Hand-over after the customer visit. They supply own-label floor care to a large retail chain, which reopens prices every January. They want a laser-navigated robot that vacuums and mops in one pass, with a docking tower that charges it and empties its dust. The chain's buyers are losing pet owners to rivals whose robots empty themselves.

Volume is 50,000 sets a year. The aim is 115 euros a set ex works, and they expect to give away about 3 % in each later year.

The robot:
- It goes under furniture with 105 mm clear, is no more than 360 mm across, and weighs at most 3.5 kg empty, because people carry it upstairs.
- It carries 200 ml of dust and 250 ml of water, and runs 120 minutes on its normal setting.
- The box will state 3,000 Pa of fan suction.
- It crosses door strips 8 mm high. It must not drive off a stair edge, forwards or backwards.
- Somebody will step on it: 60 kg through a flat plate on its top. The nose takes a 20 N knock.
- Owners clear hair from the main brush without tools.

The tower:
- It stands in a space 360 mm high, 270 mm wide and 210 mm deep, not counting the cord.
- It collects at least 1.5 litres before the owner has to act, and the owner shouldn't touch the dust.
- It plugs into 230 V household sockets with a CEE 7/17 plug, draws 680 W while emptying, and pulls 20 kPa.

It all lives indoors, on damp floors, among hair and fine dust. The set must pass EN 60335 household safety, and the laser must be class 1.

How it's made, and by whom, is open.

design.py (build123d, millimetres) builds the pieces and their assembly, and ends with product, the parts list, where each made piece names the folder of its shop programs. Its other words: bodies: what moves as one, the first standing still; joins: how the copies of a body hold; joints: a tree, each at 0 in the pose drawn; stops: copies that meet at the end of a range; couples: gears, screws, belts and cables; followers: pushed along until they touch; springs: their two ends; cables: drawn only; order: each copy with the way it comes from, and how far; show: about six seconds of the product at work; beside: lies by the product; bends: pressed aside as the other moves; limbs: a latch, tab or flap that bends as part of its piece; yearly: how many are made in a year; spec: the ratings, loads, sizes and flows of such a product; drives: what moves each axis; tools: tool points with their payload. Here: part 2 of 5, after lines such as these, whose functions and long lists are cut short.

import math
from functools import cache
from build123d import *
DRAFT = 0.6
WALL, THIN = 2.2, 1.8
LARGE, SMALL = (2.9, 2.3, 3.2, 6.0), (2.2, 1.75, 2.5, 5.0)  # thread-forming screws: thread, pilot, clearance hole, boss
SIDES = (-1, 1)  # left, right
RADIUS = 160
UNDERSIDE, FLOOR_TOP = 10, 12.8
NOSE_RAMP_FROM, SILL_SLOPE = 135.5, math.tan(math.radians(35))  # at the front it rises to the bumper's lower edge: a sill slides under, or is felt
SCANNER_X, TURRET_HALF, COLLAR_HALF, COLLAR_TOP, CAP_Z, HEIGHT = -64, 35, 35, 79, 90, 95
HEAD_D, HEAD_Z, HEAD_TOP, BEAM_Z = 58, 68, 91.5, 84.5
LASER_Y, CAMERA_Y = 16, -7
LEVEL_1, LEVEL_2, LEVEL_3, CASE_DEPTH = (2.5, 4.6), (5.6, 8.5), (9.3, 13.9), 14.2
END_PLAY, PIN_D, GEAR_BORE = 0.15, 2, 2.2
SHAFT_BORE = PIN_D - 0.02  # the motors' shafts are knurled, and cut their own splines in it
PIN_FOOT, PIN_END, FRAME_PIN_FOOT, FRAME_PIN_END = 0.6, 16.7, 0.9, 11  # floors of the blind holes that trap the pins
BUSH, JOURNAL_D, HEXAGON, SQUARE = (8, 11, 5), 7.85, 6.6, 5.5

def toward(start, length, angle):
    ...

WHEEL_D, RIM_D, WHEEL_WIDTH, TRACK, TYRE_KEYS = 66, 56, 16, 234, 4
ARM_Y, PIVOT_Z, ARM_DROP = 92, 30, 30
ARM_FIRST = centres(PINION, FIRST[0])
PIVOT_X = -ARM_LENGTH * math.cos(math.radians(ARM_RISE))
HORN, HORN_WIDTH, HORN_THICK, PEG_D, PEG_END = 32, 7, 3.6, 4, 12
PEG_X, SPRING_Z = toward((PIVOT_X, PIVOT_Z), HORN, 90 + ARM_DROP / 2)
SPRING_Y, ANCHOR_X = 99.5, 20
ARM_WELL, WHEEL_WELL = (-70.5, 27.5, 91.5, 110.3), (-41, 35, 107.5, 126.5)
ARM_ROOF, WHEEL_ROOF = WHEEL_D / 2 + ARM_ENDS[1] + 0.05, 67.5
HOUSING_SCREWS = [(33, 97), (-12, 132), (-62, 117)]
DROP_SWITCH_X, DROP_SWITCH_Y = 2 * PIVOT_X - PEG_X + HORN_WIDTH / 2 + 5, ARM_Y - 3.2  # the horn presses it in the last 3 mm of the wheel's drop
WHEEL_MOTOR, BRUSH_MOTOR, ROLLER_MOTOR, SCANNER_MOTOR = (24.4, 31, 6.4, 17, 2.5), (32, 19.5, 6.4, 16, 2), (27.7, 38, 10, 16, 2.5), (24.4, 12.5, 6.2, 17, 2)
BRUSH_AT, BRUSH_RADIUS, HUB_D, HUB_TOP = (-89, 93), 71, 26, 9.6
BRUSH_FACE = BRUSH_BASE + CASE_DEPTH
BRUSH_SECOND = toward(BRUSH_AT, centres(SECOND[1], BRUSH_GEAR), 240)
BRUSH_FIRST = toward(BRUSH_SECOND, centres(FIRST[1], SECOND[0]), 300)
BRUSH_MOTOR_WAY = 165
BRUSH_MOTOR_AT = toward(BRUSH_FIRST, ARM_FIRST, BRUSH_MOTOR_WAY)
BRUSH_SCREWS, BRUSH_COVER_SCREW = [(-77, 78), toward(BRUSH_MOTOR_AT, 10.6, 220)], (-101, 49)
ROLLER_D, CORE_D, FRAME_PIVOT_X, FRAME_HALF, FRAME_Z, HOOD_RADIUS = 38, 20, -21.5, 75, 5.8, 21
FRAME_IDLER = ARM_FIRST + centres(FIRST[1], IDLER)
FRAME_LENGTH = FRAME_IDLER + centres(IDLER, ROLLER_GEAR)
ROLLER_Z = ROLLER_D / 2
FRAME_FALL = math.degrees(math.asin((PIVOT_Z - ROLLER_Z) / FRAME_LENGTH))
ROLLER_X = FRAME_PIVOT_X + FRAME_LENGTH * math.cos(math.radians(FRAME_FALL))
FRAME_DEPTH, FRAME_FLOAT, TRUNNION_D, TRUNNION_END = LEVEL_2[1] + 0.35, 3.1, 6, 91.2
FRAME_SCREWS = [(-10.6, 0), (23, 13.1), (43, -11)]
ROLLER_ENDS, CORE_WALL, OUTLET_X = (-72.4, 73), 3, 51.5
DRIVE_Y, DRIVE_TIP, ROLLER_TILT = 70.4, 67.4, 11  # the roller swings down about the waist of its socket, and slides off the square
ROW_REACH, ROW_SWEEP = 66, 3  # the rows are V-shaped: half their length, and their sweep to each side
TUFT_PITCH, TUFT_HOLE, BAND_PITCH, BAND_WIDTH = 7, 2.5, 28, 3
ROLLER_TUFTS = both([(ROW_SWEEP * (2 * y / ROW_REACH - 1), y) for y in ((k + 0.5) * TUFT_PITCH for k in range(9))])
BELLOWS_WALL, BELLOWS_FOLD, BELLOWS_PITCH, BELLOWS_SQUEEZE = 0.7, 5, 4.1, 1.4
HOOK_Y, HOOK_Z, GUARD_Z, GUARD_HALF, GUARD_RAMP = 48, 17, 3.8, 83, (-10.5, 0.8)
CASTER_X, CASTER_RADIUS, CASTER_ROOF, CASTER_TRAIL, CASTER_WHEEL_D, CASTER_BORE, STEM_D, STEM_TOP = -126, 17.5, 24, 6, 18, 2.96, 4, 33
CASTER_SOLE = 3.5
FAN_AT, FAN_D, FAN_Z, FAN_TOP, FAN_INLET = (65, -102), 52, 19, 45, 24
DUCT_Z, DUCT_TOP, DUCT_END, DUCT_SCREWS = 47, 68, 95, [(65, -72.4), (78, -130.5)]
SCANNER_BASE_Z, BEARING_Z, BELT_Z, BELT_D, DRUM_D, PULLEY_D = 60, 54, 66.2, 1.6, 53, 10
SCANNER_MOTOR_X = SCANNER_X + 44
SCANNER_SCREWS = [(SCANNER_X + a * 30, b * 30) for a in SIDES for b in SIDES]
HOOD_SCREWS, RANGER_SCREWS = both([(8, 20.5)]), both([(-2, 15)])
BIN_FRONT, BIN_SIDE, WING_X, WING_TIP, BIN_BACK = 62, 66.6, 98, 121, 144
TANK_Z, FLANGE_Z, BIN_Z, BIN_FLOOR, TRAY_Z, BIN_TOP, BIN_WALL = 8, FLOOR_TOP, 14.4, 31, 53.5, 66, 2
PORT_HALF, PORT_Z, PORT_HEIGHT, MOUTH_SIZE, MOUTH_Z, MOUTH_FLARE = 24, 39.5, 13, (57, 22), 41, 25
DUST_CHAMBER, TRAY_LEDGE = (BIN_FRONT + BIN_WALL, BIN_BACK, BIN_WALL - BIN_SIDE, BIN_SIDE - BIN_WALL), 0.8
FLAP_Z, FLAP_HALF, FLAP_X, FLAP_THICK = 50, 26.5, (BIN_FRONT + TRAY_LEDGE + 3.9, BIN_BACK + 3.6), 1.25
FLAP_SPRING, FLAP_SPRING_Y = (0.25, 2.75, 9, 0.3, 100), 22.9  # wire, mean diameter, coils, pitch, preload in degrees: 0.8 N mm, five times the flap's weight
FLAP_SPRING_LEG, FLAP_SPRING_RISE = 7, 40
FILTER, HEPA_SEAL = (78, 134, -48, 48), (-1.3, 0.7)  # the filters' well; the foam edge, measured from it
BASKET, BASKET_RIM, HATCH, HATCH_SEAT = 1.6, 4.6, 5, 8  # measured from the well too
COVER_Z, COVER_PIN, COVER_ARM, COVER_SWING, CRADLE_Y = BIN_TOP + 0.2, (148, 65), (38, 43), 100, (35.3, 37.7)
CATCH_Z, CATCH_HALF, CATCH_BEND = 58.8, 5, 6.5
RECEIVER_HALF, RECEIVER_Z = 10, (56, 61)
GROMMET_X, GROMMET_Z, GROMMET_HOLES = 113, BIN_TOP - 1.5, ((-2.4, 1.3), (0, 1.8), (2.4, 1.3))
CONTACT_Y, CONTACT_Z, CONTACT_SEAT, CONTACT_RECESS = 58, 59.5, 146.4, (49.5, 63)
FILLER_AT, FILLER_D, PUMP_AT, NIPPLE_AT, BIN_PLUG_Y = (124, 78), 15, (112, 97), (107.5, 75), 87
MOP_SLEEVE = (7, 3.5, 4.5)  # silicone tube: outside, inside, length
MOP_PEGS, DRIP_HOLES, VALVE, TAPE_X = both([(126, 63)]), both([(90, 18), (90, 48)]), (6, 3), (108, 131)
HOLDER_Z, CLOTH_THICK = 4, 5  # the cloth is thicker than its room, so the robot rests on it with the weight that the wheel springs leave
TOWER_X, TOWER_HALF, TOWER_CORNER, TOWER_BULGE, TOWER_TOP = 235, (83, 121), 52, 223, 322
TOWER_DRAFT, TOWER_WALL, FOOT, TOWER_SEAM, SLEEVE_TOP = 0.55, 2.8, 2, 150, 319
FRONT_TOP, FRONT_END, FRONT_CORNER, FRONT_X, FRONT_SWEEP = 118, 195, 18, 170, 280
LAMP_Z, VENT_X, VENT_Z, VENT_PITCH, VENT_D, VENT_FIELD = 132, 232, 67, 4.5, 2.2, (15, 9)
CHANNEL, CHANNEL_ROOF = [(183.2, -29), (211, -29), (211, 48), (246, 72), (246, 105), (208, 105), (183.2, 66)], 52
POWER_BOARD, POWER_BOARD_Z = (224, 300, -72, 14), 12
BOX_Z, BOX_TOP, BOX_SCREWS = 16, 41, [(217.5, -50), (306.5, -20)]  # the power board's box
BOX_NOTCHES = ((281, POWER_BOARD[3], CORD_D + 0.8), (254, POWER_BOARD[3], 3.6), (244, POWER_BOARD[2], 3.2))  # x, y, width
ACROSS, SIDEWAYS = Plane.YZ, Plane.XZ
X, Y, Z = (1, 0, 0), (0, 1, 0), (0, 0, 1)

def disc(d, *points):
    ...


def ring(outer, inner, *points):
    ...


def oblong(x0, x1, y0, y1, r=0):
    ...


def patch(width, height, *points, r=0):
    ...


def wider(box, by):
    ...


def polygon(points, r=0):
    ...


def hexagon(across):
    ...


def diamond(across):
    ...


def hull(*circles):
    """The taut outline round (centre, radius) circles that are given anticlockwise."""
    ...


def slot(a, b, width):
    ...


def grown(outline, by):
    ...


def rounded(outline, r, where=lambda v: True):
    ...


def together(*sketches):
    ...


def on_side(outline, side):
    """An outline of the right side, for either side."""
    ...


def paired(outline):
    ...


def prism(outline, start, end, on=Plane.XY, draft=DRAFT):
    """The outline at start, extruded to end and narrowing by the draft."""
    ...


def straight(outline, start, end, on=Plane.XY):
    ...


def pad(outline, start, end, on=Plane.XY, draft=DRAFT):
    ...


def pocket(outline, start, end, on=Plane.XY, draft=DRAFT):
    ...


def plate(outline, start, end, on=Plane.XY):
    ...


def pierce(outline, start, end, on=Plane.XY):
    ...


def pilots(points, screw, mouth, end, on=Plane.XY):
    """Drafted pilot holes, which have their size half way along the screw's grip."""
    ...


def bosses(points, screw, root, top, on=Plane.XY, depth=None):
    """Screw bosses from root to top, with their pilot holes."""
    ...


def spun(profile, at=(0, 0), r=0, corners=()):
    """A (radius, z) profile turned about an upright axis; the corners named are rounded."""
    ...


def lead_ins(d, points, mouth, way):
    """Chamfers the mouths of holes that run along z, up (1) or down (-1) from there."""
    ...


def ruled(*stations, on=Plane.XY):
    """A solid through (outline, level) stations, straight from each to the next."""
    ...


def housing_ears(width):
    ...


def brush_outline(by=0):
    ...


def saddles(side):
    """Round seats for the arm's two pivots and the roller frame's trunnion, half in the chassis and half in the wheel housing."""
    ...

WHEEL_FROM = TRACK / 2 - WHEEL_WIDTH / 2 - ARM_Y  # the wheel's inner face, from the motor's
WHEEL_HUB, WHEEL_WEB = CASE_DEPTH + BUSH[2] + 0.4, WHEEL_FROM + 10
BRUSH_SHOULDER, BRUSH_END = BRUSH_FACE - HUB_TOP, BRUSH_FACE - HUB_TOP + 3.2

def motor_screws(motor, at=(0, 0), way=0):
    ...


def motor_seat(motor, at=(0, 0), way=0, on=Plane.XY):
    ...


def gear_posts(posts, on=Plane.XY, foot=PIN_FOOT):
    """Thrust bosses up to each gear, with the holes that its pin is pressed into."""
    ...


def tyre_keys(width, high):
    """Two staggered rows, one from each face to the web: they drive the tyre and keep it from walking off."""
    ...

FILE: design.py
def make_wheel():
    outside = WHEEL_FROM + WHEEL_WIDTH
    with BuildPart() as part:
        pad(ring(RIM_D, RIM_D - 3.8), WHEEL_WEB, WHEEL_FROM)
        pad(ring(RIM_D, RIM_D - 3.8), WHEEL_WEB, outside)
        add(tyre_keys(4, 1))
        plate(disc(RIM_D - 2), WHEEL_WEB, WHEEL_WEB + 2)
        pad(disc(11.4), WHEEL_WEB, WHEEL_HUB)
        pad(together(*(Rot(0, 0, a) * oblong(6, RIM_D / 2 - 1, -0.7, 0.7) for a in range(0, 360, 60))) + ring(13, 10), WHEEL_WEB + 2, outside - 1)
        pocket(hexagon(HEXAGON + 0.1), WHEEL_HUB, WHEEL_WEB)
        pierce(disc(LARGE[2]), WHEEL_WEB, outside)
    return part.part


def make_tyre():
    blocks = 24
    with BuildPart() as part:
        plate(ring(WHEEL_D, RIM_D - 0.6), WHEEL_FROM, WHEEL_FROM + WHEEL_WIDTH)  # stretched on the rim
        add(tyre_keys(4.2, 1.1), mode=Mode.SUBTRACT)
        for row in (0, 1):
            grooves = Sketch([f for k in range(blocks) for f in (Rot(0, 0, (k + 0.25 + row / 2) * 360 / blocks) * oblong(WHEEL_D / 2 - 1.6, WHEEL_D, -1.1, 1.1)).faces()])
            pierce(grooves, WHEEL_FROM + row * WHEEL_WIDTH / 2, WHEEL_FROM + (row + 1) * WHEEL_WIDTH / 2)
    return part.part


HORN_STOP = PIVOT_X + (ARM_ROOF + 2 - PIVOT_Z) * math.tan(math.radians(ARM_DROP / 2)) + HORN_WIDTH / 2 / math.cos(math.radians(ARM_DROP / 2))


def drop_switch_pegs():
    return [(DROP_SWITCH_X + 1, DROP_SWITCH_Y + s * 3.25) for s in SIDES]


def drop_switch_shelf():
    return oblong(DROP_SWITCH_X - 3.5, DROP_SWITCH_X + 4, DROP_SWITCH_Y - 6.6, ARM_WELL[2] - 1)


def make_wheel_housing(side):
    """Hood over arm and wheel: it closes their pivots, stops the arm both ways and anchors the spring."""
    mine = lambda outline: on_side(outline, side)
    with BuildPart() as part:
        pad(mine(oblong(*wider(ARM_WELL, 2.4), 3.9)), PIVOT_Z, ARM_ROOF + 2)
        pad(mine(oblong(*wider(WHEEL_WELL, 2.4), 5.4)), PIVOT_Z, WHEEL_ROOF + 2)
        plate(mine(housing_ears(6.6)), PIVOT_Z, PIVOT_Z + 2.4)
        plate(mine(drop_switch_shelf()), ARM_ROOF, ARM_ROOF + 2)
        pocket(mine(oblong(*wider(ARM_WELL, 0.2), 1.7)), PIVOT_Z, ARM_ROOF)
        pocket(mine(oblong(*wider(WHEEL_WELL, 0.2), 3.2)), PIVOT_Z, WHEEL_ROOF)
        add(saddles(side), mode=Mode.SUBTRACT)
        pierce(mine(oblong(PEG_X - HORN_WIDTH / 2 - 0.8, HORN_STOP, ARM_Y - 0.4, ARM_Y + 12.6)), ARM_ROOF, ARM_ROOF + 2)
        # the spring's hook, on a rib from wall to wall and over a window for the mould
        pad(mine(oblong(ANCHOR_X + 0.6, ANCHOR_X + 3.2, ARM_WELL[2] - 1.5, WHEEL_WELL[2] - 1)), ARM_ROOF + 2, SPRING_Z - 2.2)
        pad(mine(oblong(ANCHOR_X, ANCHOR_X + 3.4, SPRING_Y - 1.7, SPRING_Y + 1.7)), ARM_ROOF + 2, SPRING_Z + 3.5)
        plate(mine(oblong(ANCHOR_X + 2, ANCHOR_X + 5.4, SPRING_Y - 1.4, SPRING_Y + 1.4)), SPRING_Z + 1.5, SPRING_Z + 3.5)
        pierce(mine(oblong(ANCHOR_X + 3.4, ANCHOR_X + 6, SPRING_Y - 2, SPRING_Y + 2)), ARM_ROOF, ARM_ROOF + 2)
        plate(mine(disc(1.94, *drop_switch_pegs())), ARM_ROOF + 2, ARM_ROOF + 7)
        pierce(mine(disc(LARGE[2], *HOUSING_SCREWS)), PIVOT_Z, PIVOT_Z + 2.4)
    return part.part


# ---------------------------------------------------------------- side brushes
def from_brush(point, side):
    """A point of the right drive in the frame of either gear case, which looks down the brush's axis."""
    return point[0] - BRUSH_AT[0], -side * (point[1] - BRUSH_AT[1])


def brush_plan(side, by=0):
    return on_side(Pos(-BRUSH_AT[0], -BRUSH_AT[1]) * brush_outline(by), -side)


def brush_ear(side, by=0):
    return slot(from_brush(BRUSH_COVER_SCREW, side), from_brush(toward(BRUSH_COVER_SCREW, 1.4, 70), side), SMALL[3] + 0.3 + 2 * by)


def make_brush_case(side):
    """Gear case under the flat motor."""
    at = lambda point: from_brush(point, side)
    with BuildPart() as part:
        pad(brush_plan(side) + brush_ear(side), CASE_DEPTH, 0)
        pocket(brush_plan(side, -1.6), CASE_DEPTH, THIN)
        bosses([at(p) for p in BRUSH_SCREWS], SMALL, THIN - 0.5, CASE_DEPTH, depth=11)
        add(pilots([at(BRUSH_COVER_SCREW)], SMALL, CASE_DEPTH, THIN), mode=Mode.SUBTRACT)
        gear_posts([(at(BRUSH_FIRST), LEVEL_1[0]), (at(BRUSH_SECOND), LEVEL_2[0]), ((0, 0), LEVEL_3[0])])
        motor_seat(BRUSH_MOTOR, at(BRUSH_MOTOR_AT), -side * BRUSH_MOTOR_WAY)
    return part.part


def make_brush_cover(side):
    """Shuts the gears in and holds the bush; its boss locates the drive in the chassis."""
    first, second = (from_brush(point, side) for point in (BRUSH_FIRST, BRUSH_SECOND))
    outside, end = CASE_DEPTH + THIN, CASE_DEPTH + BUSH[2]
    with BuildPart() as part:
        plate(brush_plan(side, -0.1) + brush_ear(side, -0.1), CASE_DEPTH, outside)
        pad(disc(4.8, first), CASE_DEPTH, FRAME_DEPTH)
        pad(disc(15), outside, end)
        pad(disc(4.4, first, second), outside, PIN_END + 0.7)
        pierce(disc(BUSH[1] - 0.06) + disc(SMALL[2], *(from_brush(point, side) for point in (*BRUSH_SCREWS, BRUSH_COVER_SCREW))), 0, end)
        pierce(disc(PIN_D + 0.04, first, second), 0, PIN_END)
        lead_ins(PIN_D, [first], FRAME_DEPTH, 1)
        lead_ins(PIN_D, [second], CASE_DEPTH, 1)
        lead_ins(BUSH[1], [(0, 0)], end, -1)
    return part.part


TUFT_ROOT, TUFT_ARM, TUFT_Z, TUFT_SIZE = 12, 30, 6.2, 2.8


def make_brush_hub():
    """Three channels, open below, take the tufts."""
    arms = lambda outline: together(*(Rot(0, 0, a) * outline for a in (0, 120, 240)))
    with BuildPart() as part:
        pad(disc(HUB_D), TUFT_Z - TUFT_SIZE / 2, HUB_TOP)
        pad(arms(oblong(8, TUFT_ARM, -2.6, 2.6, 1)), TUFT_Z - TUFT_SIZE / 2, HUB_TOP - 0.6)
        pocket(ring(HUB_D - 4, 11), TUFT_Z - TUFT_SIZE / 2, HUB_TOP - 1.6)
        pierce(arms(oblong(TUFT_ROOT, TUFT_ARM, -TUFT_SIZE / 2, TUFT_SIZE / 2)), 0, TUFT_Z + TUFT_SIZE / 2)
        pocket(hexagon(HEXAGON + 0.1), HUB_TOP, BRUSH_FACE - BRUSH_END, draft=1)
        pierce(disc(SMALL[2]), 0, HUB_TOP)
    return part.part


def make_tuft():
    """Nylon bristles, spreading as they bend down to the floor."""
    rows = [(TUFT_ARM, TUFT_Z, TUFT_SIZE, TUFT_SIZE), (41, 4.4, 3.2, 2.6), (55, 1.9, 4.8, 2.2), (BRUSH_RADIUS, 1, 8, 2)]  # radius, height, width, thickness
    with BuildPart() as part:
        for x, z, width, thick in rows:
            with BuildSketch(ACROSS.offset(x)):
                with Locations((0, z)):
                    RectangleRounded(width, thick, 0.8)
        loft()
        plate(patch(TUFT_SIZE, TUFT_SIZE, (0, TUFT_Z), r=0.8), TUFT_ROOT, TUFT_ARM, ACROSS)
    return part.part


# ---------------------------------------------------------------- roller module
FRAME_PLANE = Plane((FRAME_PIVOT_X, FRAME_HALF, PIVOT_Z), x_dir=(math.cos(math.radians(FRAME_FALL)), 0, -math.sin(math.radians(FRAME_FALL))), z_dir=Y)


def frame_outline(by=0):
    return hull(((0, 0), 14.5 + by), ((ARM_FIRST, 0), 14.9 + by), ((FRAME_IDLER, 0), 14.7 + by), ((FRAME_LENGTH, 0), 10.2 + by), ((FRAME_IDLER, 0), 14.7 + by), ((ARM_FIRST, 0), 14.9 + by))


def frame_ears(d):
    return disc(d, *FRAME_SCREWS[1:])


def hood_outline(r):
    return (disc(2 * r, (ROLLER_X, ROLLER_Z)) & oblong(-99, 99, ROLLER_Z, 99)) + polygon([(ROLLER_X - r, ROLLER_Z), (ROLLER_X - r - 0.2, FRAME_Z), (ROLLER_X + r + 0.2, FRAME_Z), (ROLLER_X + r, ROLLER_Z)])


def port_outline(by=0):
    return patch(2 * PORT_HALF + 2 * by, PORT_HEIGHT + 2 * by, (0, PORT_Z), r=3 + by)


def between_arms(by=0):
    """The space between gear case and arm, which widens upward by the draft."""
    return prism(oblong(-99, 99, 0.09 - FRAME_HALF - by, FRAME_HALF - 0.09 + by), 0, 80, draft=-DRAFT)

def make_roller_frame():
    """Floating hood with the gear case at its right end and a plain arm at its left."""
    pivot, axle, outer = (FRAME_PIVOT_X, PIVOT_Z), (FRAME_LENGTH, 0), HOOD_RADIUS + 2
    with BuildPart() as part:
        plate(hood_outline(outer), -FRAME_HALF - THIN, FRAME_HALF + THIN, SIDEWAYS)
        pad(port_outline(2.2), ROLLER_X - 4, OUTLET_X, ACROSS)
        for y in (-HOOK_Y, HOOK_Y):
            pad(patch(2 * outer + 2.2, 12, (ROLLER_X, y)), FRAME_Z, HOOK_Z)
        pierce(polygon([(ROLLER_X - 4.1, PORT_Z + 2.7), (ROLLER_X - 3.7, PORT_Z + 10), (ROLLER_X - 5, PORT_Z + 10)]), -30, 30, SIDEWAYS)
        # left arm with its rib, trunnion, stop lug and the slot for the bearing cap
        plate(hull((pivot, 7.5), ((ROLLER_X - 13, ROLLER_Z + 3), 11)), FRAME_HALF, FRAME_HALF + WALL, SIDEWAYS)
        pad(disc(9.6, pivot), FRAME_HALF + 1, ARM_Y - 3.3, SIDEWAYS)
        pad(slot(pivot, (ROLLER_X - 10, ROLLER_Z + 4), 1.6), FRAME_HALF + 1, FRAME_HALF + 4.5, SIDEWAYS)
        plate(disc(TRUNNION_D, pivot), ARM_Y - 3.3, TRUNNION_END, SIDEWAYS)
        pocket(disc(3, pivot), TRUNNION_END, FRAME_HALF + 1.5, SIDEWAYS)
        stop_z = FLOOR_TOP + (38 - FRAME_PIVOT_X) * math.tan(math.radians(FRAME_FLOAT))
        pad(oblong(35, 39, stop_z, stop_z + 2.4), FRAME_HALF + 1, FRAME_HALF + 9, SIDEWAYS)
        pierce(oblong(ROLLER_X - 5.1, ROLLER_X + 5.1, 0, ROLLER_Z + 5.1), FRAME_HALF - 1, FRAME_HALF + 3, SIDEWAYS)
        # gear case
        pad(frame_outline() + frame_ears(SMALL[3] + 0.3), 0, FRAME_DEPTH, FRAME_PLANE)
        pocket(frame_outline(-1.7) - frame_ears(SMALL[3]) - disc(SMALL[3], FRAME_SCREWS[0]), FRAME_DEPTH, THIN, FRAME_PLANE)
        add(pilots(FRAME_SCREWS, SMALL, FRAME_DEPTH, THIN, FRAME_PLANE), mode=Mode.SUBTRACT)
        pad(disc(14.4, axle), THIN - 0.5, LEVEL_2[0] - END_PLAY, FRAME_PLANE)
        pierce(disc(BUSH[1] - 0.06, axle), -1, FRAME_DEPTH, FRAME_PLANE)
        gear_posts([((ARM_FIRST, 0), LEVEL_1[0]), ((FRAME_IDLER, 0), LEVEL_2[0])], FRAME_PLANE, FRAME_PIN_FOOT)
        motor_seat(ROLLER_MOTOR, on=FRAME_PLANE)
        # the rooms for roller, outlet and motor
        add(straight(hood_outline(HOOD_RADIUS), -80, 80, SIDEWAYS) & prism(oblong(-99, 99, -FRAME_HALF - 0.4, FRAME_HALF + 0.4), FRAME_Z - 1, 45), mode=Mode.SUBTRACT)
        pocket(port_outline(0.1), OUTLET_X, ROLLER_X - 2, ACROSS)
        land = straight(patch(7.2, 32, (FRAME_PIVOT_X, PIVOT_Z - 5)), -FRAME_HALF, -FRAME_HALF - 1, SIDEWAYS)  # left square, for the motor's face
        outlet = straight(patch(4, 2 * PORT_HALF + 5, (ROLLER_X - 3, 0)), 0, 60)  # its front wall stays
        add(between_arms() & straight(oblong(-50, ROLLER_X - 2, 9, 50) - hood_outline(outer), -80, 80, SIDEWAYS) - land - outlet, mode=Mode.SUBTRACT)
    return part.part


def make_frame_cover():
    outside = FRAME_DEPTH + THIN
    with BuildPart() as part:
        plate(frame_outline(-0.1) + frame_ears(SMALL[3] + 0.1), FRAME_DEPTH, outside)
        pad(disc(9.6), outside, ARM_Y - 3.3 - FRAME_HALF)
        plate(disc(TRUNNION_D), outside, TRUNNION_END - FRAME_HALF)
        pocket(disc(3), TRUNNION_END - FRAME_HALF, outside - 0.3)
        pad(disc(4.4, (ARM_FIRST, 0), (FRAME_IDLER, 0)), outside, FRAME_PIN_END + 0.7)
        pierce(disc(PIN_D + 0.02, (ARM_FIRST, 0), (FRAME_IDLER, 0)), 0, FRAME_PIN_END)
        pierce(disc(SMALL[2], *FRAME_SCREWS), 0, outside)
    return part.part


def along_y(profile):
    return Rot(-90, 0, 0) * spun(profile)


def roller_core():
    """The outside of the core. The grooves at both ends gather hair; the shallow ones key the blades' bands."""
    (left, right), r = ROLLER_ENDS, CORE_D / 2
    keys = [(radius, k * BAND_PITCH + y * BAND_WIDTH) for k in range(-2, 3) for radius, y in ((r, -0.5), (r - 0.6, -0.4), (r - 0.6, 0.4), (r, 0.5))]
    return along_y([(0, left), (3.5, left), (r, left + 0.5), (r, left + 1.8), (3.5, left + 2.3), (3.5, left + 5), (r, left + 5.5), *keys,
                    (r, right - 6), (7.2, right - 5.6), (7.2, right - 2.2), (r, right - 1.8), (r, right - 0.4), (7.2, right), (0, right)])


def make_roller_half():
    """Two welded halves make the core: a waisted square socket at one end, a seat for the pin at the other, and a row of tuft holes. Its axis is y."""
    (left, right), r = ROLLER_ENDS, CORE_D / 2
    socket = [(diamond(SQUARE + 0.35 + 2 * max(abs(y - DRIVE_Y) - 0.5, 0) * math.tan(math.radians(ROLLER_TILT + 1))), -y) for y in (right + 0.2, DRIVE_Y + 0.5, DRIVE_Y - 0.5, DRIVE_TIP - 0.5)]
    with BuildPart() as part:
        add(roller_core())
        rooms = ((left + 8.8, -BAND_PITCH - 0.6), (0.6 - BAND_PITCH, BAND_PITCH - 0.6), (BAND_PITCH + 0.6, DRIVE_TIP - 2.4))
        add([along_y([(0, a), (r - CORE_WALL, a + 0.6), (r - CORE_WALL, b - 0.6), (0, b)]) for a, b in rooms], mode=Mode.SUBTRACT)
        add(ruled(*socket, on=SIDEWAYS), mode=Mode.SUBTRACT)
        pierce(disc(3.05), -left - 7.7, -left, SIDEWAYS)
        pierce(oblong(-20, 20, -99, 99), -20, 0)
        plate(oblong(r - 2.6, r - 1.75, -58, 58), -0.8, 0)  # step joint: a tongue on one edge, a rebate in the other
        pierce(oblong(1.7 - r, 3.4 - r, -58.1, 58.1), 0, 0.85)
        pierce(disc(TUFT_HOLE, *ROLLER_TUFTS), r - CORE_WALL - 2, r)
    return part.part


def chevron(width):
    """A row as seen along its blade."""
    spine = [(ROW_SWEEP, -ROW_REACH), (-ROW_SWEEP, 0), (ROW_SWEEP, ROW_REACH)]
    return polygon([(x + width / 2, y) for x, y in spine] + [(x - width / 2, y) for x, y in spine[::-1]])


def make_roller_tuft():
    """A knot of bristles, stapled into its hole; z is measured from the roller's axis."""
    root, tip, r = CORE_D / 2 - CORE_WALL, ROLLER_D / 2 - 0.1, TUFT_HOLE / 2 + 0.02
    with BuildPart() as part:
        add(spun([(0, root), (r, root), (r, CORE_D / 2 + 0.2), (2.8, tip - 0.7), (0, tip)]))
    return part.part


def make_roller_blades():
    """Moulded over the welded core: two blades, each on a wide foot, and five bands that run round the core and join them."""
    r, turned = CORE_D / 2, lambda d: straight(disc(d), -99, 99, SIDEWAYS)
    row = [prism(chevron(2), r - 2, ROLLER_D / 2 + 1, draft=1.8) & turned(ROLLER_D), prism(chevron(6.4) & oblong(-20, 20, 0.5 - ROW_REACH, ROW_REACH - 0.5), r - 4, r + 2, draft=3) & turned(CORE_D + 2.4)]
    with BuildPart() as part:
        add([Rot(0, a, 0) * solid for a in (0, 180) for solid in row])
        add([along_y([(0, y - 2.1), (r - 1, y - 2.1), (r + 0.8, y - 1.9), (r + 0.8, y + 1.9), (r - 1, y + 2.1), (0, y + 2.1)]) for y in (k * BAND_PITCH for k in range(-2, 3))])
        add(roller_core(), mode=Mode.SUBTRACT)
    return part.part


def make_roller_cap():
    """Bearing block with a hair shield."""
    with BuildPart() as part:
        plate(disc(24), 0, 1.6)
        pad(patch(10, 10, (0, 0), r=1), 1.6, 5.6)
        pierce(disc(3.2), 0, 4.4)
    return part.part


def make_guard():
    wall, (toe, heel) = HOOD_RADIUS + 3.2, GUARD_RAMP
    with BuildPart() as part:
        plate(rounded(oblong(heel, ROLLER_X + 28, -GUARD_HALF, GUARD_HALF), 4, lambda v: v.X > ROLLER_X), GUARD_Z, FRAME_Z)
        ramp = polygon([(heel, GUARD_Z), (heel, FRAME_Z), (toe + 1.2, UNDERSIDE + 1.6), (toe + 0.1, UNDERSIDE + 1.6), (toe, UNDERSIDE + 0.6)])
        plate(ramp, -GUARD_HALF, GUARD_HALF, SIDEWAYS)  # a sill slides from the chassis onto it, and lifts the frame
        pierce(oblong(ROLLER_X - 15.5, ROLLER_X + 15.5, -73, 73, 3), GUARD_Z, FRAME_Z)
        pad(patch(9, THIN, (ROLLER_X, -FRAME_HALF - THIN / 2)), FRAME_Z, ROLLER_Z - 5.1)  # holds the bearing cap up
        pad(paired(oblong(ROLLER_X - 19, ROLLER_X + 19, FRAME_HALF - 1.5, FRAME_HALF - 0.2)), FRAME_Z, FRAME_Z + 1)
        for y in (-HOOK_Y, HOOK_Y):
            for way in SIDES:
                hook = [(0.15, FRAME_Z), (1.65, FRAME_Z), (1.35, HOOK_Z + 3), (0.3, HOOK_Z + 3), (-0.7, HOOK_Z + 0.9), (-0.7, HOOK_Z + 0.55), (0, HOOK_Z - 0.15)]  # a pull lets it go
                add(straight(polygon([(ROLLER_X + way * (wall + x), z) for x, z in hook]), -60, 60, SIDEWAYS) & prism(patch(60, 8.4, (ROLLER_X, y)), FRAME_Z, HOOK_Z + 4, draft=1))
                pierce(patch(1.8, 9, (ROLLER_X + way * (wall - 0.75), y)), GUARD_Z, FRAME_Z)
    return part.part


def make_lip():
    with BuildPart() as part:
        plate(patch(4, 144, (0, 0), r=1), 0, 3)
    return part.part


def bellows(by=0):
    """The room inside the two folds and the flared lip."""
    start, pitch, face = OUTLET_X + 0.8, BELLOWS_PITCH, BIN_FRONT + BELLOWS_SQUEEZE
    fold = [(0.2, 0.8 - by), (BELLOWS_FOLD, pitch / 2 - 0.5 - by), (BELLOWS_FOLD, pitch / 2 + 0.5 + by), (0.2, pitch - 0.8 + by)]
    lip = [(0.2, start + 2 * pitch + 0.8 - by), (BELLOWS_FOLD, face - 0.1 - by / 2), (BELLOWS_FOLD, face)]
    stations = [(0.2, OUTLET_X), *((out, start + k * pitch + x) for k in (0, 1) for out, x in fold), *lip]
    return ruled(*((port_outline(out + by), x) for out, x in stations), on=ACROSS)


def make_outlet_sleeve():
    """Thin bellows, stretched over the floating frame's outlet and drawn at its free length: the bin pushes its lip back, and the lip slides on the bin as the frame floats."""
    with BuildPart() as part:
        plate(port_outline(3.2), OUTLET_X - 3, OUTLET_X + 0.7, ACROSS)
        add(bellows(BELLOWS_WALL))
        pierce(port_outline(1.7), OUTLET_X - 3, OUTLET_X, ACROSS)
        add(bellows(), mode=Mode.SUBTRACT)
    return part.part


# ---------------------------------------------------------------- caster
def caster_nose(by=0):
    """What lies under the skid that carries a sill from the chassis' ramp down to the roller."""
    heel, reach = CASTER_TRAIL - CASTER_WHEEL_D / 2, CASTER_RADIUS + 2
    return straight(polygon([(heel + 2, CASTER_SOLE - 1.6 + by), (-reach, CASTER_SOLE + (reach + heel) * 0.8 + by), (-reach, 0), (heel + 2, 0)]), -20, 20, SIDEWAYS)


def make_caster_body():
    axle, top = (CASTER_TRAIL, CASTER_WHEEL_D / 2), CASTER_ROOF - 2.5
    well = CASTER_TRAIL - 9.8
    with BuildPart() as part:
        add(spun([(0, CASTER_SOLE), (CASTER_RADIUS - 5, CASTER_SOLE), (CASTER_RADIUS - 0.25, 9), (CASTER_RADIUS, top), (4.6, top), (4.5, CASTER_ROOF), (0, CASTER_ROOF)]))
        add(caster_nose(), mode=Mode.SUBTRACT)
        pocket((disc(2 * CASTER_RADIUS - 3.6) & oblong(well, 20, -8.7, 8.7)), CASTER_SOLE, CASTER_ROOF - 4.6, draft=1)
        pocket((disc(2 * CASTER_RADIUS - 5.5) & oblong(well, 20, -20, 20)) - oblong(-20, 20, -10.8, 10.8), CASTER_SOLE, CASTER_ROOF - 4.6, draft=1.5)
        add(prism(disc(2 * CASTER_RADIUS - 4) & oblong(-20, well - 1.8, -20, 20), top, CASTER_SOLE, draft=1) - caster_nose(2.8), mode=Mode.SUBTRACT)
        pierce(disc(CASTER_BORE, axle), -20, 20, SIDEWAYS)
        pierce(disc(STEM_D - 0.1), CASTER_ROOF - 5, CASTER_ROOF)
    return part.part


def make_caster_roller():
    r = CASTER_WHEEL_D / 2
    with BuildPart() as part:
        with BuildSketch(Plane.XZ):
            with BuildLine():
                Polyline((r - 2.6, -8), (1.6, -8), (1.6, 8), (r - 2.6, 8))
                ThreePointArc((r - 2.6, 8), (r, 0), (r - 2.6, -8))
            make_face()
        revolve(axis=Axis.Z)
        for way in SIDES:
            pocket(ring(9.8, 6.2), way * 8, way * 1)
    return part.part


STEM_LENGTH = STEM_TOP - CASTER_ROOF + 4.5
STEM = [(0, -STEM_LENGTH), (STEM_D / 2 - 0.3, -STEM_LENGTH), (STEM_D / 2, 0.3 - STEM_LENGTH), (STEM_D / 2, 0), (3.5, 0), (3.5, 1.4), (0, 1.4)]


def make_caster_stem():
    """Its knurled end is pressed into the caster's body."""
    with BuildPart() as part:
        add(spun(STEM))
    return part.part


# ---------------------------------------------------------------- air path
def duct_room():
    x, y = FAN_AT
    passage = prism(patch(32.6, DUCT_TOP - DUCT_Z - 3.8, (y + 1, (DUCT_Z + DUCT_TOP) / 2), r=1), DUCT_END, x - 20, ACROSS)
    return passage & straight(rounded(oblong(x - 17.8, DUCT_END + 1, y - 15.6, y + 17.6), 13, lambda v: v.X < x), 0, 80)


def make_fan_duct():
    """Leads the filtered air from the bin's left wing to the fan's eye, and clamps the fan."""
    x, y = FAN_AT
    with BuildPart() as part:
        pad(rounded(oblong(x - 20, DUCT_END, y - 17.4, y + 19.4), 15, lambda v: v.X < x), DUCT_Z, DUCT_TOP)
        plate(hull((DUCT_SCREWS[1], 3.6), ((x, y), 20.5), (DUCT_SCREWS[0], 3), ((x, y), 20.5)), DUCT_Z, DUCT_Z + 2)
        add(duct_room(), mode=Mode.SUBTRACT)
        pierce(disc(FAN_INLET, FAN_AT) + disc(LARGE[2], *DUCT_SCREWS), DUCT_Z, DUCT_Z + 3)
    return part.part


def make_fan_ring():
    with BuildPart() as part:
        plate(ring(38, FAN_INLET), 0, 3)  # squeezed to 2
    return part.part


def make_duct_seal():
    with BuildPart() as part:
        plate(patch(36, 20, (0, 0), r=2) - patch(26, 10, (0, 0), r=1.5), 0, 5)  # squeezed to 3.2
    return part.part


def make_exhaust_foam():
    with BuildPart() as part:
        plate(patch(22, 22, (0, 0), r=2), 0, 8)
    return part.part


# ---------------------------------------------------------------- scanner
def make_scanner_base():
    centre, motor = (SCANNER_X, 0), (SCANNER_MOTOR_X, 0)
    with BuildPart() as part:
        plate(hull(*[(SCANNER_SCREWS[k], 4.5) for k in (0, 2)], (motor, 13), *[(SCANNER_SCREWS[k], 4.5) for k in (3, 1)]), SCANNER_BASE_Z, SCANNER_BASE_Z + 2)
        pad(disc(36.4, centre), SCANNER_BASE_Z, BEARING_Z - 3)
        pierce(disc(32.08, centre), BEARING_Z, BEARING_Z + 6)
        pocket(disc(32.8, centre), SCANNER_BASE_Z + 2, BEARING_Z + 6, draft=10)
        pierce(disc(29, centre), BEARING_Z - 1.2, BEARING_Z)
        pierce(disc(4, centre) + disc(LARGE[2], *SCANNER_SCREWS), 0, SCANNER_BASE_Z + 2)
        motor_seat(SCANNER_MOTOR, motor, on=Plane.XY.offset(SCANNER_BASE_Z))
        pierce(disc(SCANNER_MOTOR[2] + 0.1, motor) + disc(4.4, *motor_screws(SCANNER_MOTOR, motor)), SCANNER_BASE_Z + THIN, SCANNER_BASE_Z + 2)
    return part.part


def make_scanner_rotor():
    """Hub, belt drum and platform in one; the hood's rim is the drum's upper flange."""
    foot, shoulder = BELT_Z - 3, BEARING_Z + 7
    with BuildPart() as part:
        add(spun([(8.2, BEARING_Z), (9.7, BEARING_Z), (9.96, BEARING_Z + 0.4), (9.96, shoulder), (11.5, shoulder), (11.6, HEAD_Z - 2), (DRUM_D / 2 - THIN, HEAD_Z - 2), (DRUM_D / 2 - 1.7, foot),
                  (HEAD_D / 2 - 0.5, foot), (HEAD_D / 2 - 0.5, foot + 1.4), (DRUM_D / 2, foot + 1.4), (DRUM_D / 2, HEAD_Z), (8.4, HEAD_Z)]))
        pierce(disc(SMALL[2], *HOOD_SCREWS, *RANGER_SCREWS), HEAD_Z - 2, HEAD_Z)
    return part.part


def make_scanner_hood():
    with BuildPart() as part:
        pad(disc(HEAD_D), HEAD_Z, HEAD_TOP)
        fillet(part.edges().group_by(Axis.Z)[-1], 1.5)
        pocket(disc(HEAD_D - 3.2), HEAD_Z, HEAD_TOP - 1.5)
        bosses(HOOD_SCREWS, SMALL, HEAD_TOP - 1, HEAD_Z, depth=9)
        pierce(disc(8, (LASER_Y, BEAM_Z)) + slot((CAMERA_Y - 3, BEAM_Z), (CAMERA_Y + 3, BEAM_Z), 9.5), -HEAD_D / 2, -15, ACROSS)
    return part.part


def make_pulley():
    r = PULLEY_D / 2
    with BuildPart() as part:
        add(spun([(SHAFT_BORE / 2, -2.2), (r + 1.2, -2.2), (r + 1.2, -1.3), (r, -0.5), (r, 0.5), (r + 1.2, 1.3), (r + 1.2, 2.2), (SHAFT_BORE / 2, 2.2)]))
    return part.part


def make_belt():
    with BuildPart() as part:
        path = hull(((0, 0), (DRUM_D + BELT_D) / 2), ((SCANNER_MOTOR_X - SCANNER_X, 0), (PULLEY_D + BELT_D) / 2)).wires()[0]
        with BuildSketch(Plane(path @ 0, z_dir=path % 0)):
            Circle(BELT_D / 2)
        sweep(path=path)
    return part.part


# ---------------------------------------------------------------- bin and tank
BIN_LEAN = (BIN_TOP - BIN_Z) * math.tan(math.radians(DRAFT))
PAN_INSET = 5.8


def bin_outline(inset=0, back=0):
    """The bin's plan at its top; back draws its leading edges further back."""
    plan = oblong(BIN_FRONT + inset + back, 200, inset - BIN_SIDE, BIN_SIDE - inset, max(4.5 - inset, 1)) + oblong(WING_X + inset + back, 200, inset - WING_TIP, WING_TIP - inset)
    return plan & disc(2 * (RADIUS - inset))


def skid(z, wall=0):
    """The plan of tank pan and mop holder at a height: their leading edges slope, to ride over sills."""
    return bin_outline(PAN_INSET + wall + (FLANGE_Z - z) * 0.06, max(FLANGE_Z - z + wall * 0.5, 0) / SILL_SLOPE), z


def filter_outline(by=0):
    return oblong(*wider(FILTER, by), 2 + by)


def chamber_outline(inset=0):
    return oblong(*wider(DUST_CHAMBER, -inset), 2.5)


def bin_rooms():
    """Dust chamber, clean-air wing, pump wing, and the pocket behind the emptying flap."""
    inside = bin_outline(BIN_WALL)
    return [chamber_outline(TRAY_LEDGE), *(inside & oblong(0, 200, s * (BIN_SIDE - 0.4), s * 200) & oblong(WING_X + 1, 200, -200, 200) for s in SIDES),
            inside & oblong(BIN_BACK + 1.6, 200, -46, 46)]


def mouth_outline(by=0):
    return patch(MOUTH_SIZE[0] + 2 * by, MOUTH_SIZE[1] + 2 * by, (0, MOUTH_Z), r=5 + by)


def contact_recesses():
    """Their inner flanks lead the plungers in."""
    near, far = CONTACT_RECESS
    return [ruled(*((oblong(s * (near - by), s * (far + 0.1 * by), CONTACT_Z - 28.5 - 0.1 * by, CONTACT_Z + 4.5 + 0.03 * by, 3), x) for by, x in ((0, CONTACT_SEAT), (3, 156))), on=ACROSS) for s in SIDES]


def make_bin():
    """Dust chamber above, water tank below."""
    roof = BIN_FLOOR - 2
    with BuildPart() as part:
        pad(bin_outline(), BIN_TOP, BIN_Z)
        pocket(bin_outline(BIN_WALL + BIN_LEAN), BIN_Z, roof)
        add([prism(room, BIN_TOP, BIN_FLOOR) for room in bin_rooms()], mode=Mode.SUBTRACT)
        pocket(chamber_outline(), BIN_TOP, TRAY_Z)  # the filter tray is welded on this ledge all round, so all air goes through the filters
        add([prism(paired(oblong(x - 2.4, x + 3, FLAP_HALF + 0.7, FLAP_HALF + 3)), BIN_FLOOR - 1, TRAY_Z) for x in FLAP_X] +
            [prism(paired(oblong(x, x + 2, BIN_SIDE - 7, BIN_SIDE - 1.5)), BIN_FLOOR - 1, TRAY_Z) for x in (72, 134)] +
            [prism(disc(FILLER_D + 3.4, FILLER_AT), BIN_FLOOR - 1, BIN_TOP), prism(ring(17.4, 14, PUMP_AT), BIN_FLOOR - 1, BIN_FLOOR + 6),
             prism(disc(3.2, NIPPLE_AT), BIN_FLOOR - 1, BIN_FLOOR + 7), prism(disc(VALVE[0] + 3.2, NIPPLE_AT), roof + 1, roof - VALVE[1]),
             prism(paired(oblong(BIN_BACK + 1, 154.4, CRADLE_Y[0] - 0.3, CRADLE_Y[1] + 0.3)), BIN_FLOOR - 1, COVER_PIN[1]),
             straight(polygon([(BIN_FRONT + 1, CATCH_Z), (BIN_FRONT - 0.7, CATCH_Z), (BIN_FRONT - 0.7, CATCH_Z + 0.6), (BIN_FRONT + 1, CATCH_Z + 4)]), -CATCH_HALF, CATCH_HALF, SIDEWAYS)])  # ridge for the cover's catch
        add([prism(disc(FILLER_D, FILLER_AT), roof, BIN_TOP + 1), prism(disc(1.4, NIPPLE_AT), roof - 1, BIN_FLOOR + 8), straight(disc(VALVE[0] - 0.2, NIPPLE_AT), roof - VALVE[1], roof),
             *(straight(paired(oblong(x - 1.25, x + 1.25, FLAP_HALF, FLAP_HALF + 4)), FLAP_Z - 1.1, TRAY_Z) for x in FLAP_X), straight(disc(2.8, COVER_PIN), -40, 40, SIDEWAYS),
             straight(port_outline(), BIN_FRONT - 1, BIN_FRONT + 4, ACROSS), straight(port_outline(), BIN_BACK - 2, BIN_BACK + 3, ACROSS), straight(mouth_outline() & oblong(-50, 50, BIN_FLOOR, 60), 154, 165, ACROSS),
             prism(oblong(104, 138, -BIN_SIDE - 1, 3.5 - BIN_SIDE), BIN_TOP, TRAY_Z + 2),  # clean air to the left wing
             prism(oblong(GROMMET_X - 4, GROMMET_X + 4, BIN_SIDE - 3.5, BIN_SIDE + 1), BIN_TOP, BIN_TOP - 3),  # leads to the right wing
             straight(patch(26, 11, (FAN_AT[1] + 1, 57.5), r=1.5), WING_X - 1, WING_X + 3, ACROSS),
             straight(patch(6, 14, (WING_X + 1, BIN_PLUG_Y + 4)), BIN_TOP - 9, BIN_TOP),
             prism(oblong(156, 165, -RECEIVER_HALF - 0.2, RECEIVER_HALF + 0.2), BIN_TOP, RECEIVER_Z[0]), straight(disc(3.6, (0, sum(RECEIVER_Z) / 2)), BIN_BACK - 1, BIN_BACK + 3, ACROSS),
             *contact_recesses(), straight(disc(2.96, *((s * CONTACT_Y, CONTACT_Z) for s in SIDES)), BIN_BACK - 1, 150, ACROSS)], mode=Mode.SUBTRACT)
    return part.part


def make_tank_floor():
    seat = TANK_Z + 0.3
    with BuildPart() as part:
        plate(bin_outline(BIN_LEAN), FLANGE_Z, BIN_Z)
        add(ruled(skid(FLANGE_Z), skid(TANK_Z)))
        pad(bin_outline(BIN_WALL + BIN_LEAN + 0.15) - bin_outline(4.4), BIN_Z, BIN_Z + 1.5)  # tongue that locates it for welding
        add(ruled(skid(BIN_Z, THIN), skid(TANK_Z + THIN, THIN)), mode=Mode.SUBTRACT)
        pad(disc(10.4, *MOP_PEGS), TANK_Z + 1, TANK_Z + 6.6)
        pierce(disc(MOP_SLEEVE[0] - 0.3, *MOP_PEGS), TANK_Z, TANK_Z + 5)
        pad(disc(VALVE[0] + 3.2, *DRIP_HOLES), TANK_Z, seat - VALVE[1])  # seats of the outlet valves
        pierce(disc(VALVE[0] - 0.2, *DRIP_HOLES), seat - VALVE[1], seat)
        pierce(disc(2.5, *DRIP_HOLES), seat, TANK_Z + THIN)
    return part.part


LATCH_ROOT, LATCH_X, THUMB_X, LATCH_BARB, LATCH_BEND = -25, (146.8, 156), 163.5, 2.6, 7.2


def make_bin_top():
    """Welded on all walls and on the filler's neck. It has a sunk seat for the cover, and a springy tongue whose barb catches behind the robot's rim."""
    top, seat, (x, z) = BIN_TOP + 2, COVER_Z - 1, COVER_PIN
    stop = x + (top - z) * math.tan(math.radians(COVER_SWING / 2))
    with BuildPart() as part:
        plate(bin_outline(), BIN_TOP, top)
        pad(oblong(FILTER[0] - HATCH_SEAT - 1.6, BIN_BACK - 0.05, FILTER[2] - HATCH_SEAT - 1.6, FILTER[3] + HATCH_SEAT + 1.6, 10) + oblong(BIN_FRONT + BIN_WALL + 0.05, FILTER[0], -9, 9), BIN_TOP, seat - 1.5)
        pad(paired(oblong(72, 96, BIN_SIDE - 3.4, BIN_SIDE - BIN_WALL - 0.1)), BIN_TOP, BIN_TOP - 1.5)  # tongues that locate it for welding
        plate(paired(oblong(x - 2.2, x + 3.5, *CRADLE_Y)), z, BIN_TOP)
        pierce(filter_outline(HATCH), seat - 2, top)
        pierce(filter_outline(HATCH_SEAT), seat, top)
        add(spun([(0, BIN_TOP), (FILLER_D / 2 - 0.2, BIN_TOP), (FILLER_D / 2 - 0.2, BIN_TOP + 0.5), (FILLER_D / 2 + 2.3, top), (0, top)], FILLER_AT), mode=Mode.SUBTRACT)  # funnel
        # slots for the cover's catch and arms; its flatted pins snap through the slits when it stands upright
        pierce(oblong(BIN_FRONT - 1, FILTER[0], -CATCH_HALF - 1.3, CATCH_HALF + 1.3) + paired(oblong(FILTER[1], stop, COVER_ARM[0] - 0.2, COVER_ARM[1] + 0.2)), BIN_TOP, top)
        pierce(paired(oblong(x - 0.73, x + 0.73, CRADLE_Y[0] - 0.1, COVER_ARM[0])), z, top)
        for s in SIDES:
            pierce(disc(2.8, COVER_PIN), s * (CRADLE_Y[0] - 0.1), s * COVER_ARM[0], SIDEWAYS)
        pierce(oblong(LATCH_X[0] - 1.2, 170, LATCH_ROOT, 9.2), BIN_TOP, top)
        plate(oblong(LATCH_X[0], LATCH_X[1] - 1, LATCH_ROOT - 1, 8) + oblong(LATCH_X[0], THUMB_X, -8, 8, 3), BIN_TOP + 0.2, top)
        plate(polygon([(150, top), (156.9, top), (156.85, top + LATCH_BARB), (155.9, top + LATCH_BARB)]), -6, 4, SIDEWAYS)
    return part.part


def make_filter_cover():
    """Hinged at the back and caught at the front. It presses its own gasket and, through the filters, the basket's."""
    top, (x, z), inner = BIN_TOP + 2, COVER_PIN, BIN_FRONT - 0.8
    knuckle = disc(3.8, COVER_PIN) + polygon([(x - 1.9, z), (x + 1.9, z), (x + 0.4, top), (x - 1.9, top)])
    catch = polygon([(inner - 1.1, top), (inner - 1, CATCH_Z - 1.5), (inner, CATCH_Z - 1.5), (inner + 0.6, CATCH_Z - 0.4), (inner + 0.6, CATCH_Z - 0.05), (inner, CATCH_Z - 0.05), (inner, top)])
    with BuildPart() as part:
        plate(filter_outline(HATCH_SEAT - 0.3) + oblong(inner - 1, FILTER[0], -CATCH_HALF - 1, CATCH_HALF + 1) + paired(oblong(FILTER[1], x, *COVER_ARM)), COVER_Z, top)
        pad(patch(1.4, 2 * FILTER[3] - 3, (FILTER[0] + 12, 0), (FILTER[1] - 12, 0)) - patch(80, 30, (106, 0)), COVER_Z, TRAY_Z + 9.4)  # ribs hold the filters down
        pierce(oblong(inner, inner + 1, 1.5 - CATCH_HALF, CATCH_HALF - 1.5), COVER_Z, top)  # a window for the mould
        plate(catch & oblong(0, inner, 0, top), -CATCH_HALF, CATCH_HALF, SIDEWAYS)
        plate(catch, 2 - CATCH_HALF, CATCH_HALF - 2, SIDEWAYS)
        for s in SIDES:
            plate(knuckle, s * COVER_ARM[0], s * COVER_ARM[1], SIDEWAYS)
            plate(disc(2.6, COVER_PIN) & patch(3, 1.5, COVER_PIN), s * (CRADLE_Y[0] + 0.1), s * COVER_ARM[0], SIDEWAYS)
    return part.part


def make_cover_gasket():
    with BuildPart() as part:
        plate(filter_outline(HATCH_SEAT - 0.4) - filter_outline(HATCH + 0.1), 0, 1.5)  # squeezed to 1
    return part.part


def flap_keepers(x):
    """Two pegs close a flap's bearings from above."""
    pad(paired(oblong(x - 1.1, x + 1.1, FLAP_HALF + 0.8, FLAP_HALF + 3)), TRAY_Z, FLAP_Z + 1.4)


def make_flap_roof():
    """Shuts the pocket behind the emptying flap off from the latch's slot, and takes the leg of the flap's spring."""
    half = CRADLE_Y[0] - 0.1
    with BuildPart() as part:
        plate(bin_outline(BIN_WALL + 0.25) & oblong(BIN_BACK + 1.85, 200, -half, half), TRAY_Z, TRAY_Z + 1.5)
        flap_keepers(FLAP_X[1])
    return part.part


def grommet_holes():
    return together(*(disc(d, (GROMMET_X + x, GROMMET_Z)) for x, d in GROMMET_HOLES))


def make_lead_grommet():
    """Seals the notch for the leads of contacts and receiver; the bin's top squeezes it in."""
    wall, top = BIN_SIDE - 1.2, BIN_TOP + 0.3
    with BuildPart() as part:
        plate(patch(8.5, 1.8, (GROMMET_X, wall)), top, BIN_TOP - 3.1)
        plate(patch(11, 1.2, *((GROMMET_X, wall + s * 1.5) for s in SIDES)), top, BIN_TOP - 4.5)
        pierce(grommet_holes(), -70, -60, SIDEWAYS)
    return part.part


def make_filter_tray():
    """Rim of the dust chamber: with the basket lifted out, the chamber is tipped out and washed through its opening."""
    with BuildPart() as part:
        plate(chamber_outline(0.25), TRAY_Z, TRAY_Z + 1.5)
        flap_keepers(FLAP_X[0])
        pierce(filter_outline(BASKET + 0.25), TRAY_Z, TRAY_Z + 1.5)
    return part.part


def make_filter_basket():
    """Holds mesh, sponge and HEPA filter, and lifts out with them by its two grips."""
    x0, x1, _, y1 = FILTER
    rim = TRAY_Z + 2.5
    with BuildPart() as part:
        pad(filter_outline(BASKET), rim, TRAY_Z)
        plate(filter_outline(BASKET_RIM), rim, rim + 1.5)
        pad(filter_outline(BASKET), rim + 1.5, TRAY_Z + 8)
        pad(paired(patch(14, 1.3, ((x0 + x1) / 2, y1 + 0.85))), TRAY_Z + 8, BIN_TOP - 0.5)
        pocket(filter_outline(0.15), TRAY_Z + 8, TRAY_Z + 1.5)
        pierce(patch(x1 - x0 - 6, 28, *(((x0 + x1) / 2, y) for y in (-31, 0, 31)), r=2), TRAY_Z, TRAY_Z + 1.5)
    return part.part


def make_basket_gasket():
    with BuildPart() as part:
        plate(filter_outline(BASKET_RIM) - filter_outline(BASKET + 0.3), 0, 1.5)  # squeezed to 1
    return part.part


def filter_layer(thickness):
    with BuildPart() as part:
        plate(oblong(*FILTER, 2), 0, thickness)
    return part.part


def make_mesh():
    return filter_layer(0.4)

def make_sponge():
    return filter_layer(2)


def make_hepa_filter():
    x0, x1, y0, _ = frame = wider(FILTER, HEPA_SEAL[0])
    pleats = [(y0 + 1.7 + k * 2.25, 0.4 + 4 * (k % 2)) for k in range(41)]
    with BuildPart() as part:
        plate(oblong(*frame, 0.7) - oblong(*wider(frame, -2.2)), 0, 5.5)
        plate(polygon(pleats + [(y, z + 0.7) for y, z in pleats[::-1]]), x0 + 2, x1 - 2, ACROSS)
    return part.part


def make_hepa_seal():
    inner, outer = (oblong(*wider(FILTER, by), 2 + by) for by in HEPA_SEAL)
    with BuildPart() as part:
        plate(outer - inner, 0, 4)  # squeezed from 2 to 1.4
    return part.part


def make_flap():
    """Hangs on its two pins; the spring on one of them keeps its rim on the port."""
    leaf = rounded(oblong(-FLAP_HALF, FLAP_HALF, -18.3, 0), 5, lambda v: v.Y < -1) - oblong(FLAP_SPRING_Y - 0.4, 30, -2, 0)
    with BuildPart() as part:
        plate(leaf, 0, FLAP_THICK, ACROSS)
        plate(disc(2.2), -FLAP_HALF - 2.8, FLAP_HALF + 2.8, SIDEWAYS)
        plate(patch(52, 16, (0, -10.3), r=4.5) - patch(48.6, 13.4, (0, -10.4), r=3.2), 0, -1.5, ACROSS)
    return part.part


def flap_spring_path():
    """Tip and root of the leg on the flap, the coils' angle, and root and tip of the leg under the roof. The coils run up z, from the first leg."""
    wire, mean, coils, pitch, _ = FLAP_SPRING
    r, sweep = mean / 2, 360 * coils + 270 + FLAP_SPRING_RISE
    root = toward((0, 0), r, sweep)
    length = (TRAY_Z - FLAP_Z - wire / 2 - root[1]) / math.sin(math.radians(FLAP_SPRING_RISE))
    high = pitch * sweep / 360
    return Vector(r, -FLAP_SPRING_LEG, 0), Vector(r, 0, 0), sweep, Vector(*root, high), Vector(*toward(root, length, FLAP_SPRING_RISE), high)


def make_flap_spring():
    wire, mean = FLAP_SPRING[:2]
    tip, root, _, end, far = flap_spring_path()
    with BuildPart() as part:
        plate(ring(mean + wire, mean - wire), -wire / 2 - 0.01, end.Z + wire / 2 + 0.01)
        for a, b in ((root, tip), (end, far)):
            plate(disc(wire - 0.01), 0, (b - a).length, Plane(a, z_dir=b - a))
    return part.part


def make_fill_plug():
    r = FILLER_D / 2
    with BuildPart() as part:
        add(spun([(0, BIN_TOP - 6), (r - 0.8, BIN_TOP - 6), (r - 0.05, BIN_TOP - 5), (r - 0.05, BIN_TOP + 0.6), (r + 1.6, BIN_TOP + 1.6), (r + 1.6, BIN_TOP + 2), (r - 2.3, BIN_TOP + 2), (r - 2.5, BIN_TOP - 4), (0, BIN_TOP - 4)]))
        plate(patch(2 * r - 4.4, 1.4, (0, 0)), BIN_TOP - 4, BIN_TOP + 1.9)
    return part.part


STUD_HEAD, STUD_LENGTH = 1.2, 4.5
STUD = [(0, -STUD_LENGTH), (1.3, -STUD_LENGTH), (1.5, 0.2 - STUD_LENGTH), (1.5, 0), (3.5, 0), (3.5, STUD_HEAD), (0, STUD_HEAD)]


def make_contact_stud():
    with BuildPart() as part:
        add(spun(STUD))
    return part.part


def make_mop_holder():
    floor = HOLDER_Z + THIN
    with BuildPart() as part:
        add(ruled(skid(TANK_Z), skid(HOLDER_Z)))
        add(ruled(skid(TANK_Z, 1.6), skid(floor, 1.6)), mode=Mode.SUBTRACT)
        pad(disc(7, *MOP_PEGS), floor - 0.8, TANK_Z)
        plate(disc(4, *MOP_PEGS), TANK_Z, TANK_Z + 4.5)
        pocket(disc(3.4, *MOP_PEGS), HOLDER_Z, TANK_Z - 1.4)
        pierce(disc(VALVE[0] + 4, *DRIP_HOLES), HOLDER_Z, floor)
    return part.part


def make_hook_tape():
    with BuildPart() as part:
        plate(patch(20, 110, (0, 0), r=3), 0, 0.5)
    return part.part


def make_mop_cloth():
    with BuildPart() as part:
        plate(rounded(skid(HOLDER_Z)[0], 3, lambda v: abs(v.Y) > 90), 0, CLOTH_THICK)  # squeezed to 4
    return part.part


# ---------------------------------------------------------------- tower
def tower_lean(z):
    return (TOWER_TOP - z) * math.tan(math.radians(TOWER_DRAFT))


def tower(z, inset=0, narrow=0):
    """The tower's plan at a height: flat front and back, bulged sides."""
    by = tower_lean(z) + inset
    reach = TOWER_BULGE - TOWER_HALF[1] + narrow
    plan = oblong(TOWER_X - TOWER_HALF[0] + by, TOWER_X + TOWER_HALF[0] - by, -200, 200) & disc(2 * (TOWER_BULGE - by), (TOWER_X, reach)) & disc(2 * (TOWER_BULGE - by), (TOWER_X, -reach))
    return rounded(plan, TOWER_CORNER - by)


def tower_body(top, bottom, inset=0):
    return prism(tower(top, inset), top, bottom, draft=TOWER_DRAFT)


def sweep_of_front(by=0):
    """The hollow in the black front that the robot backs into."""
    return disc(2 * (FRONT_SWEEP + by), (FRONT_X - FRONT_SWEEP, 0))


def front_plan(inset):
    return rounded(tower(FRONT_TOP, inset) - sweep_of_front(inset), 6 - inset, lambda v: v.X < 165 and 70 < abs(v.Y) < 100)


def front_opening(by=0):
    return rounded(oblong(100, FRONT_END + by, -20, FRONT_TOP + by), FRONT_CORNER + by, lambda v: v.X > 150 and v.Y > 0)


def vents():
    columns, rows = VENT_FIELD
    spots = [(c - columns // 2, r - rows // 2) for c in range(columns) for r in range(rows)]
    return disc(VENT_D, *((VENT_X + c * VENT_PITCH, VENT_Z + r * VENT_PITCH) for c, r in spots if abs(c) + abs(r) <= 9))


def channel(by=0):
    return grown(polygon(CHANNEL, 6), by) if by else polygon(CHANNEL, 6)


def box_outline(by):
    return oblong(*wider(POWER_BOARD, by), 3 + by)


def box_ears(width):
    return together(*(slot((x, y), (x + way * 1.2, y), width) for (x, y), way in zip(BOX_SCREWS, (1, -1))))


def box_notches():
    """The three leads pass the seam of the power board's box."""
    return [straight(disc(d, (x, BOX_Z + 2)), -y - 5, -y + 5, SIDEWAYS) for x, y, d in BOX_NOTCHES]
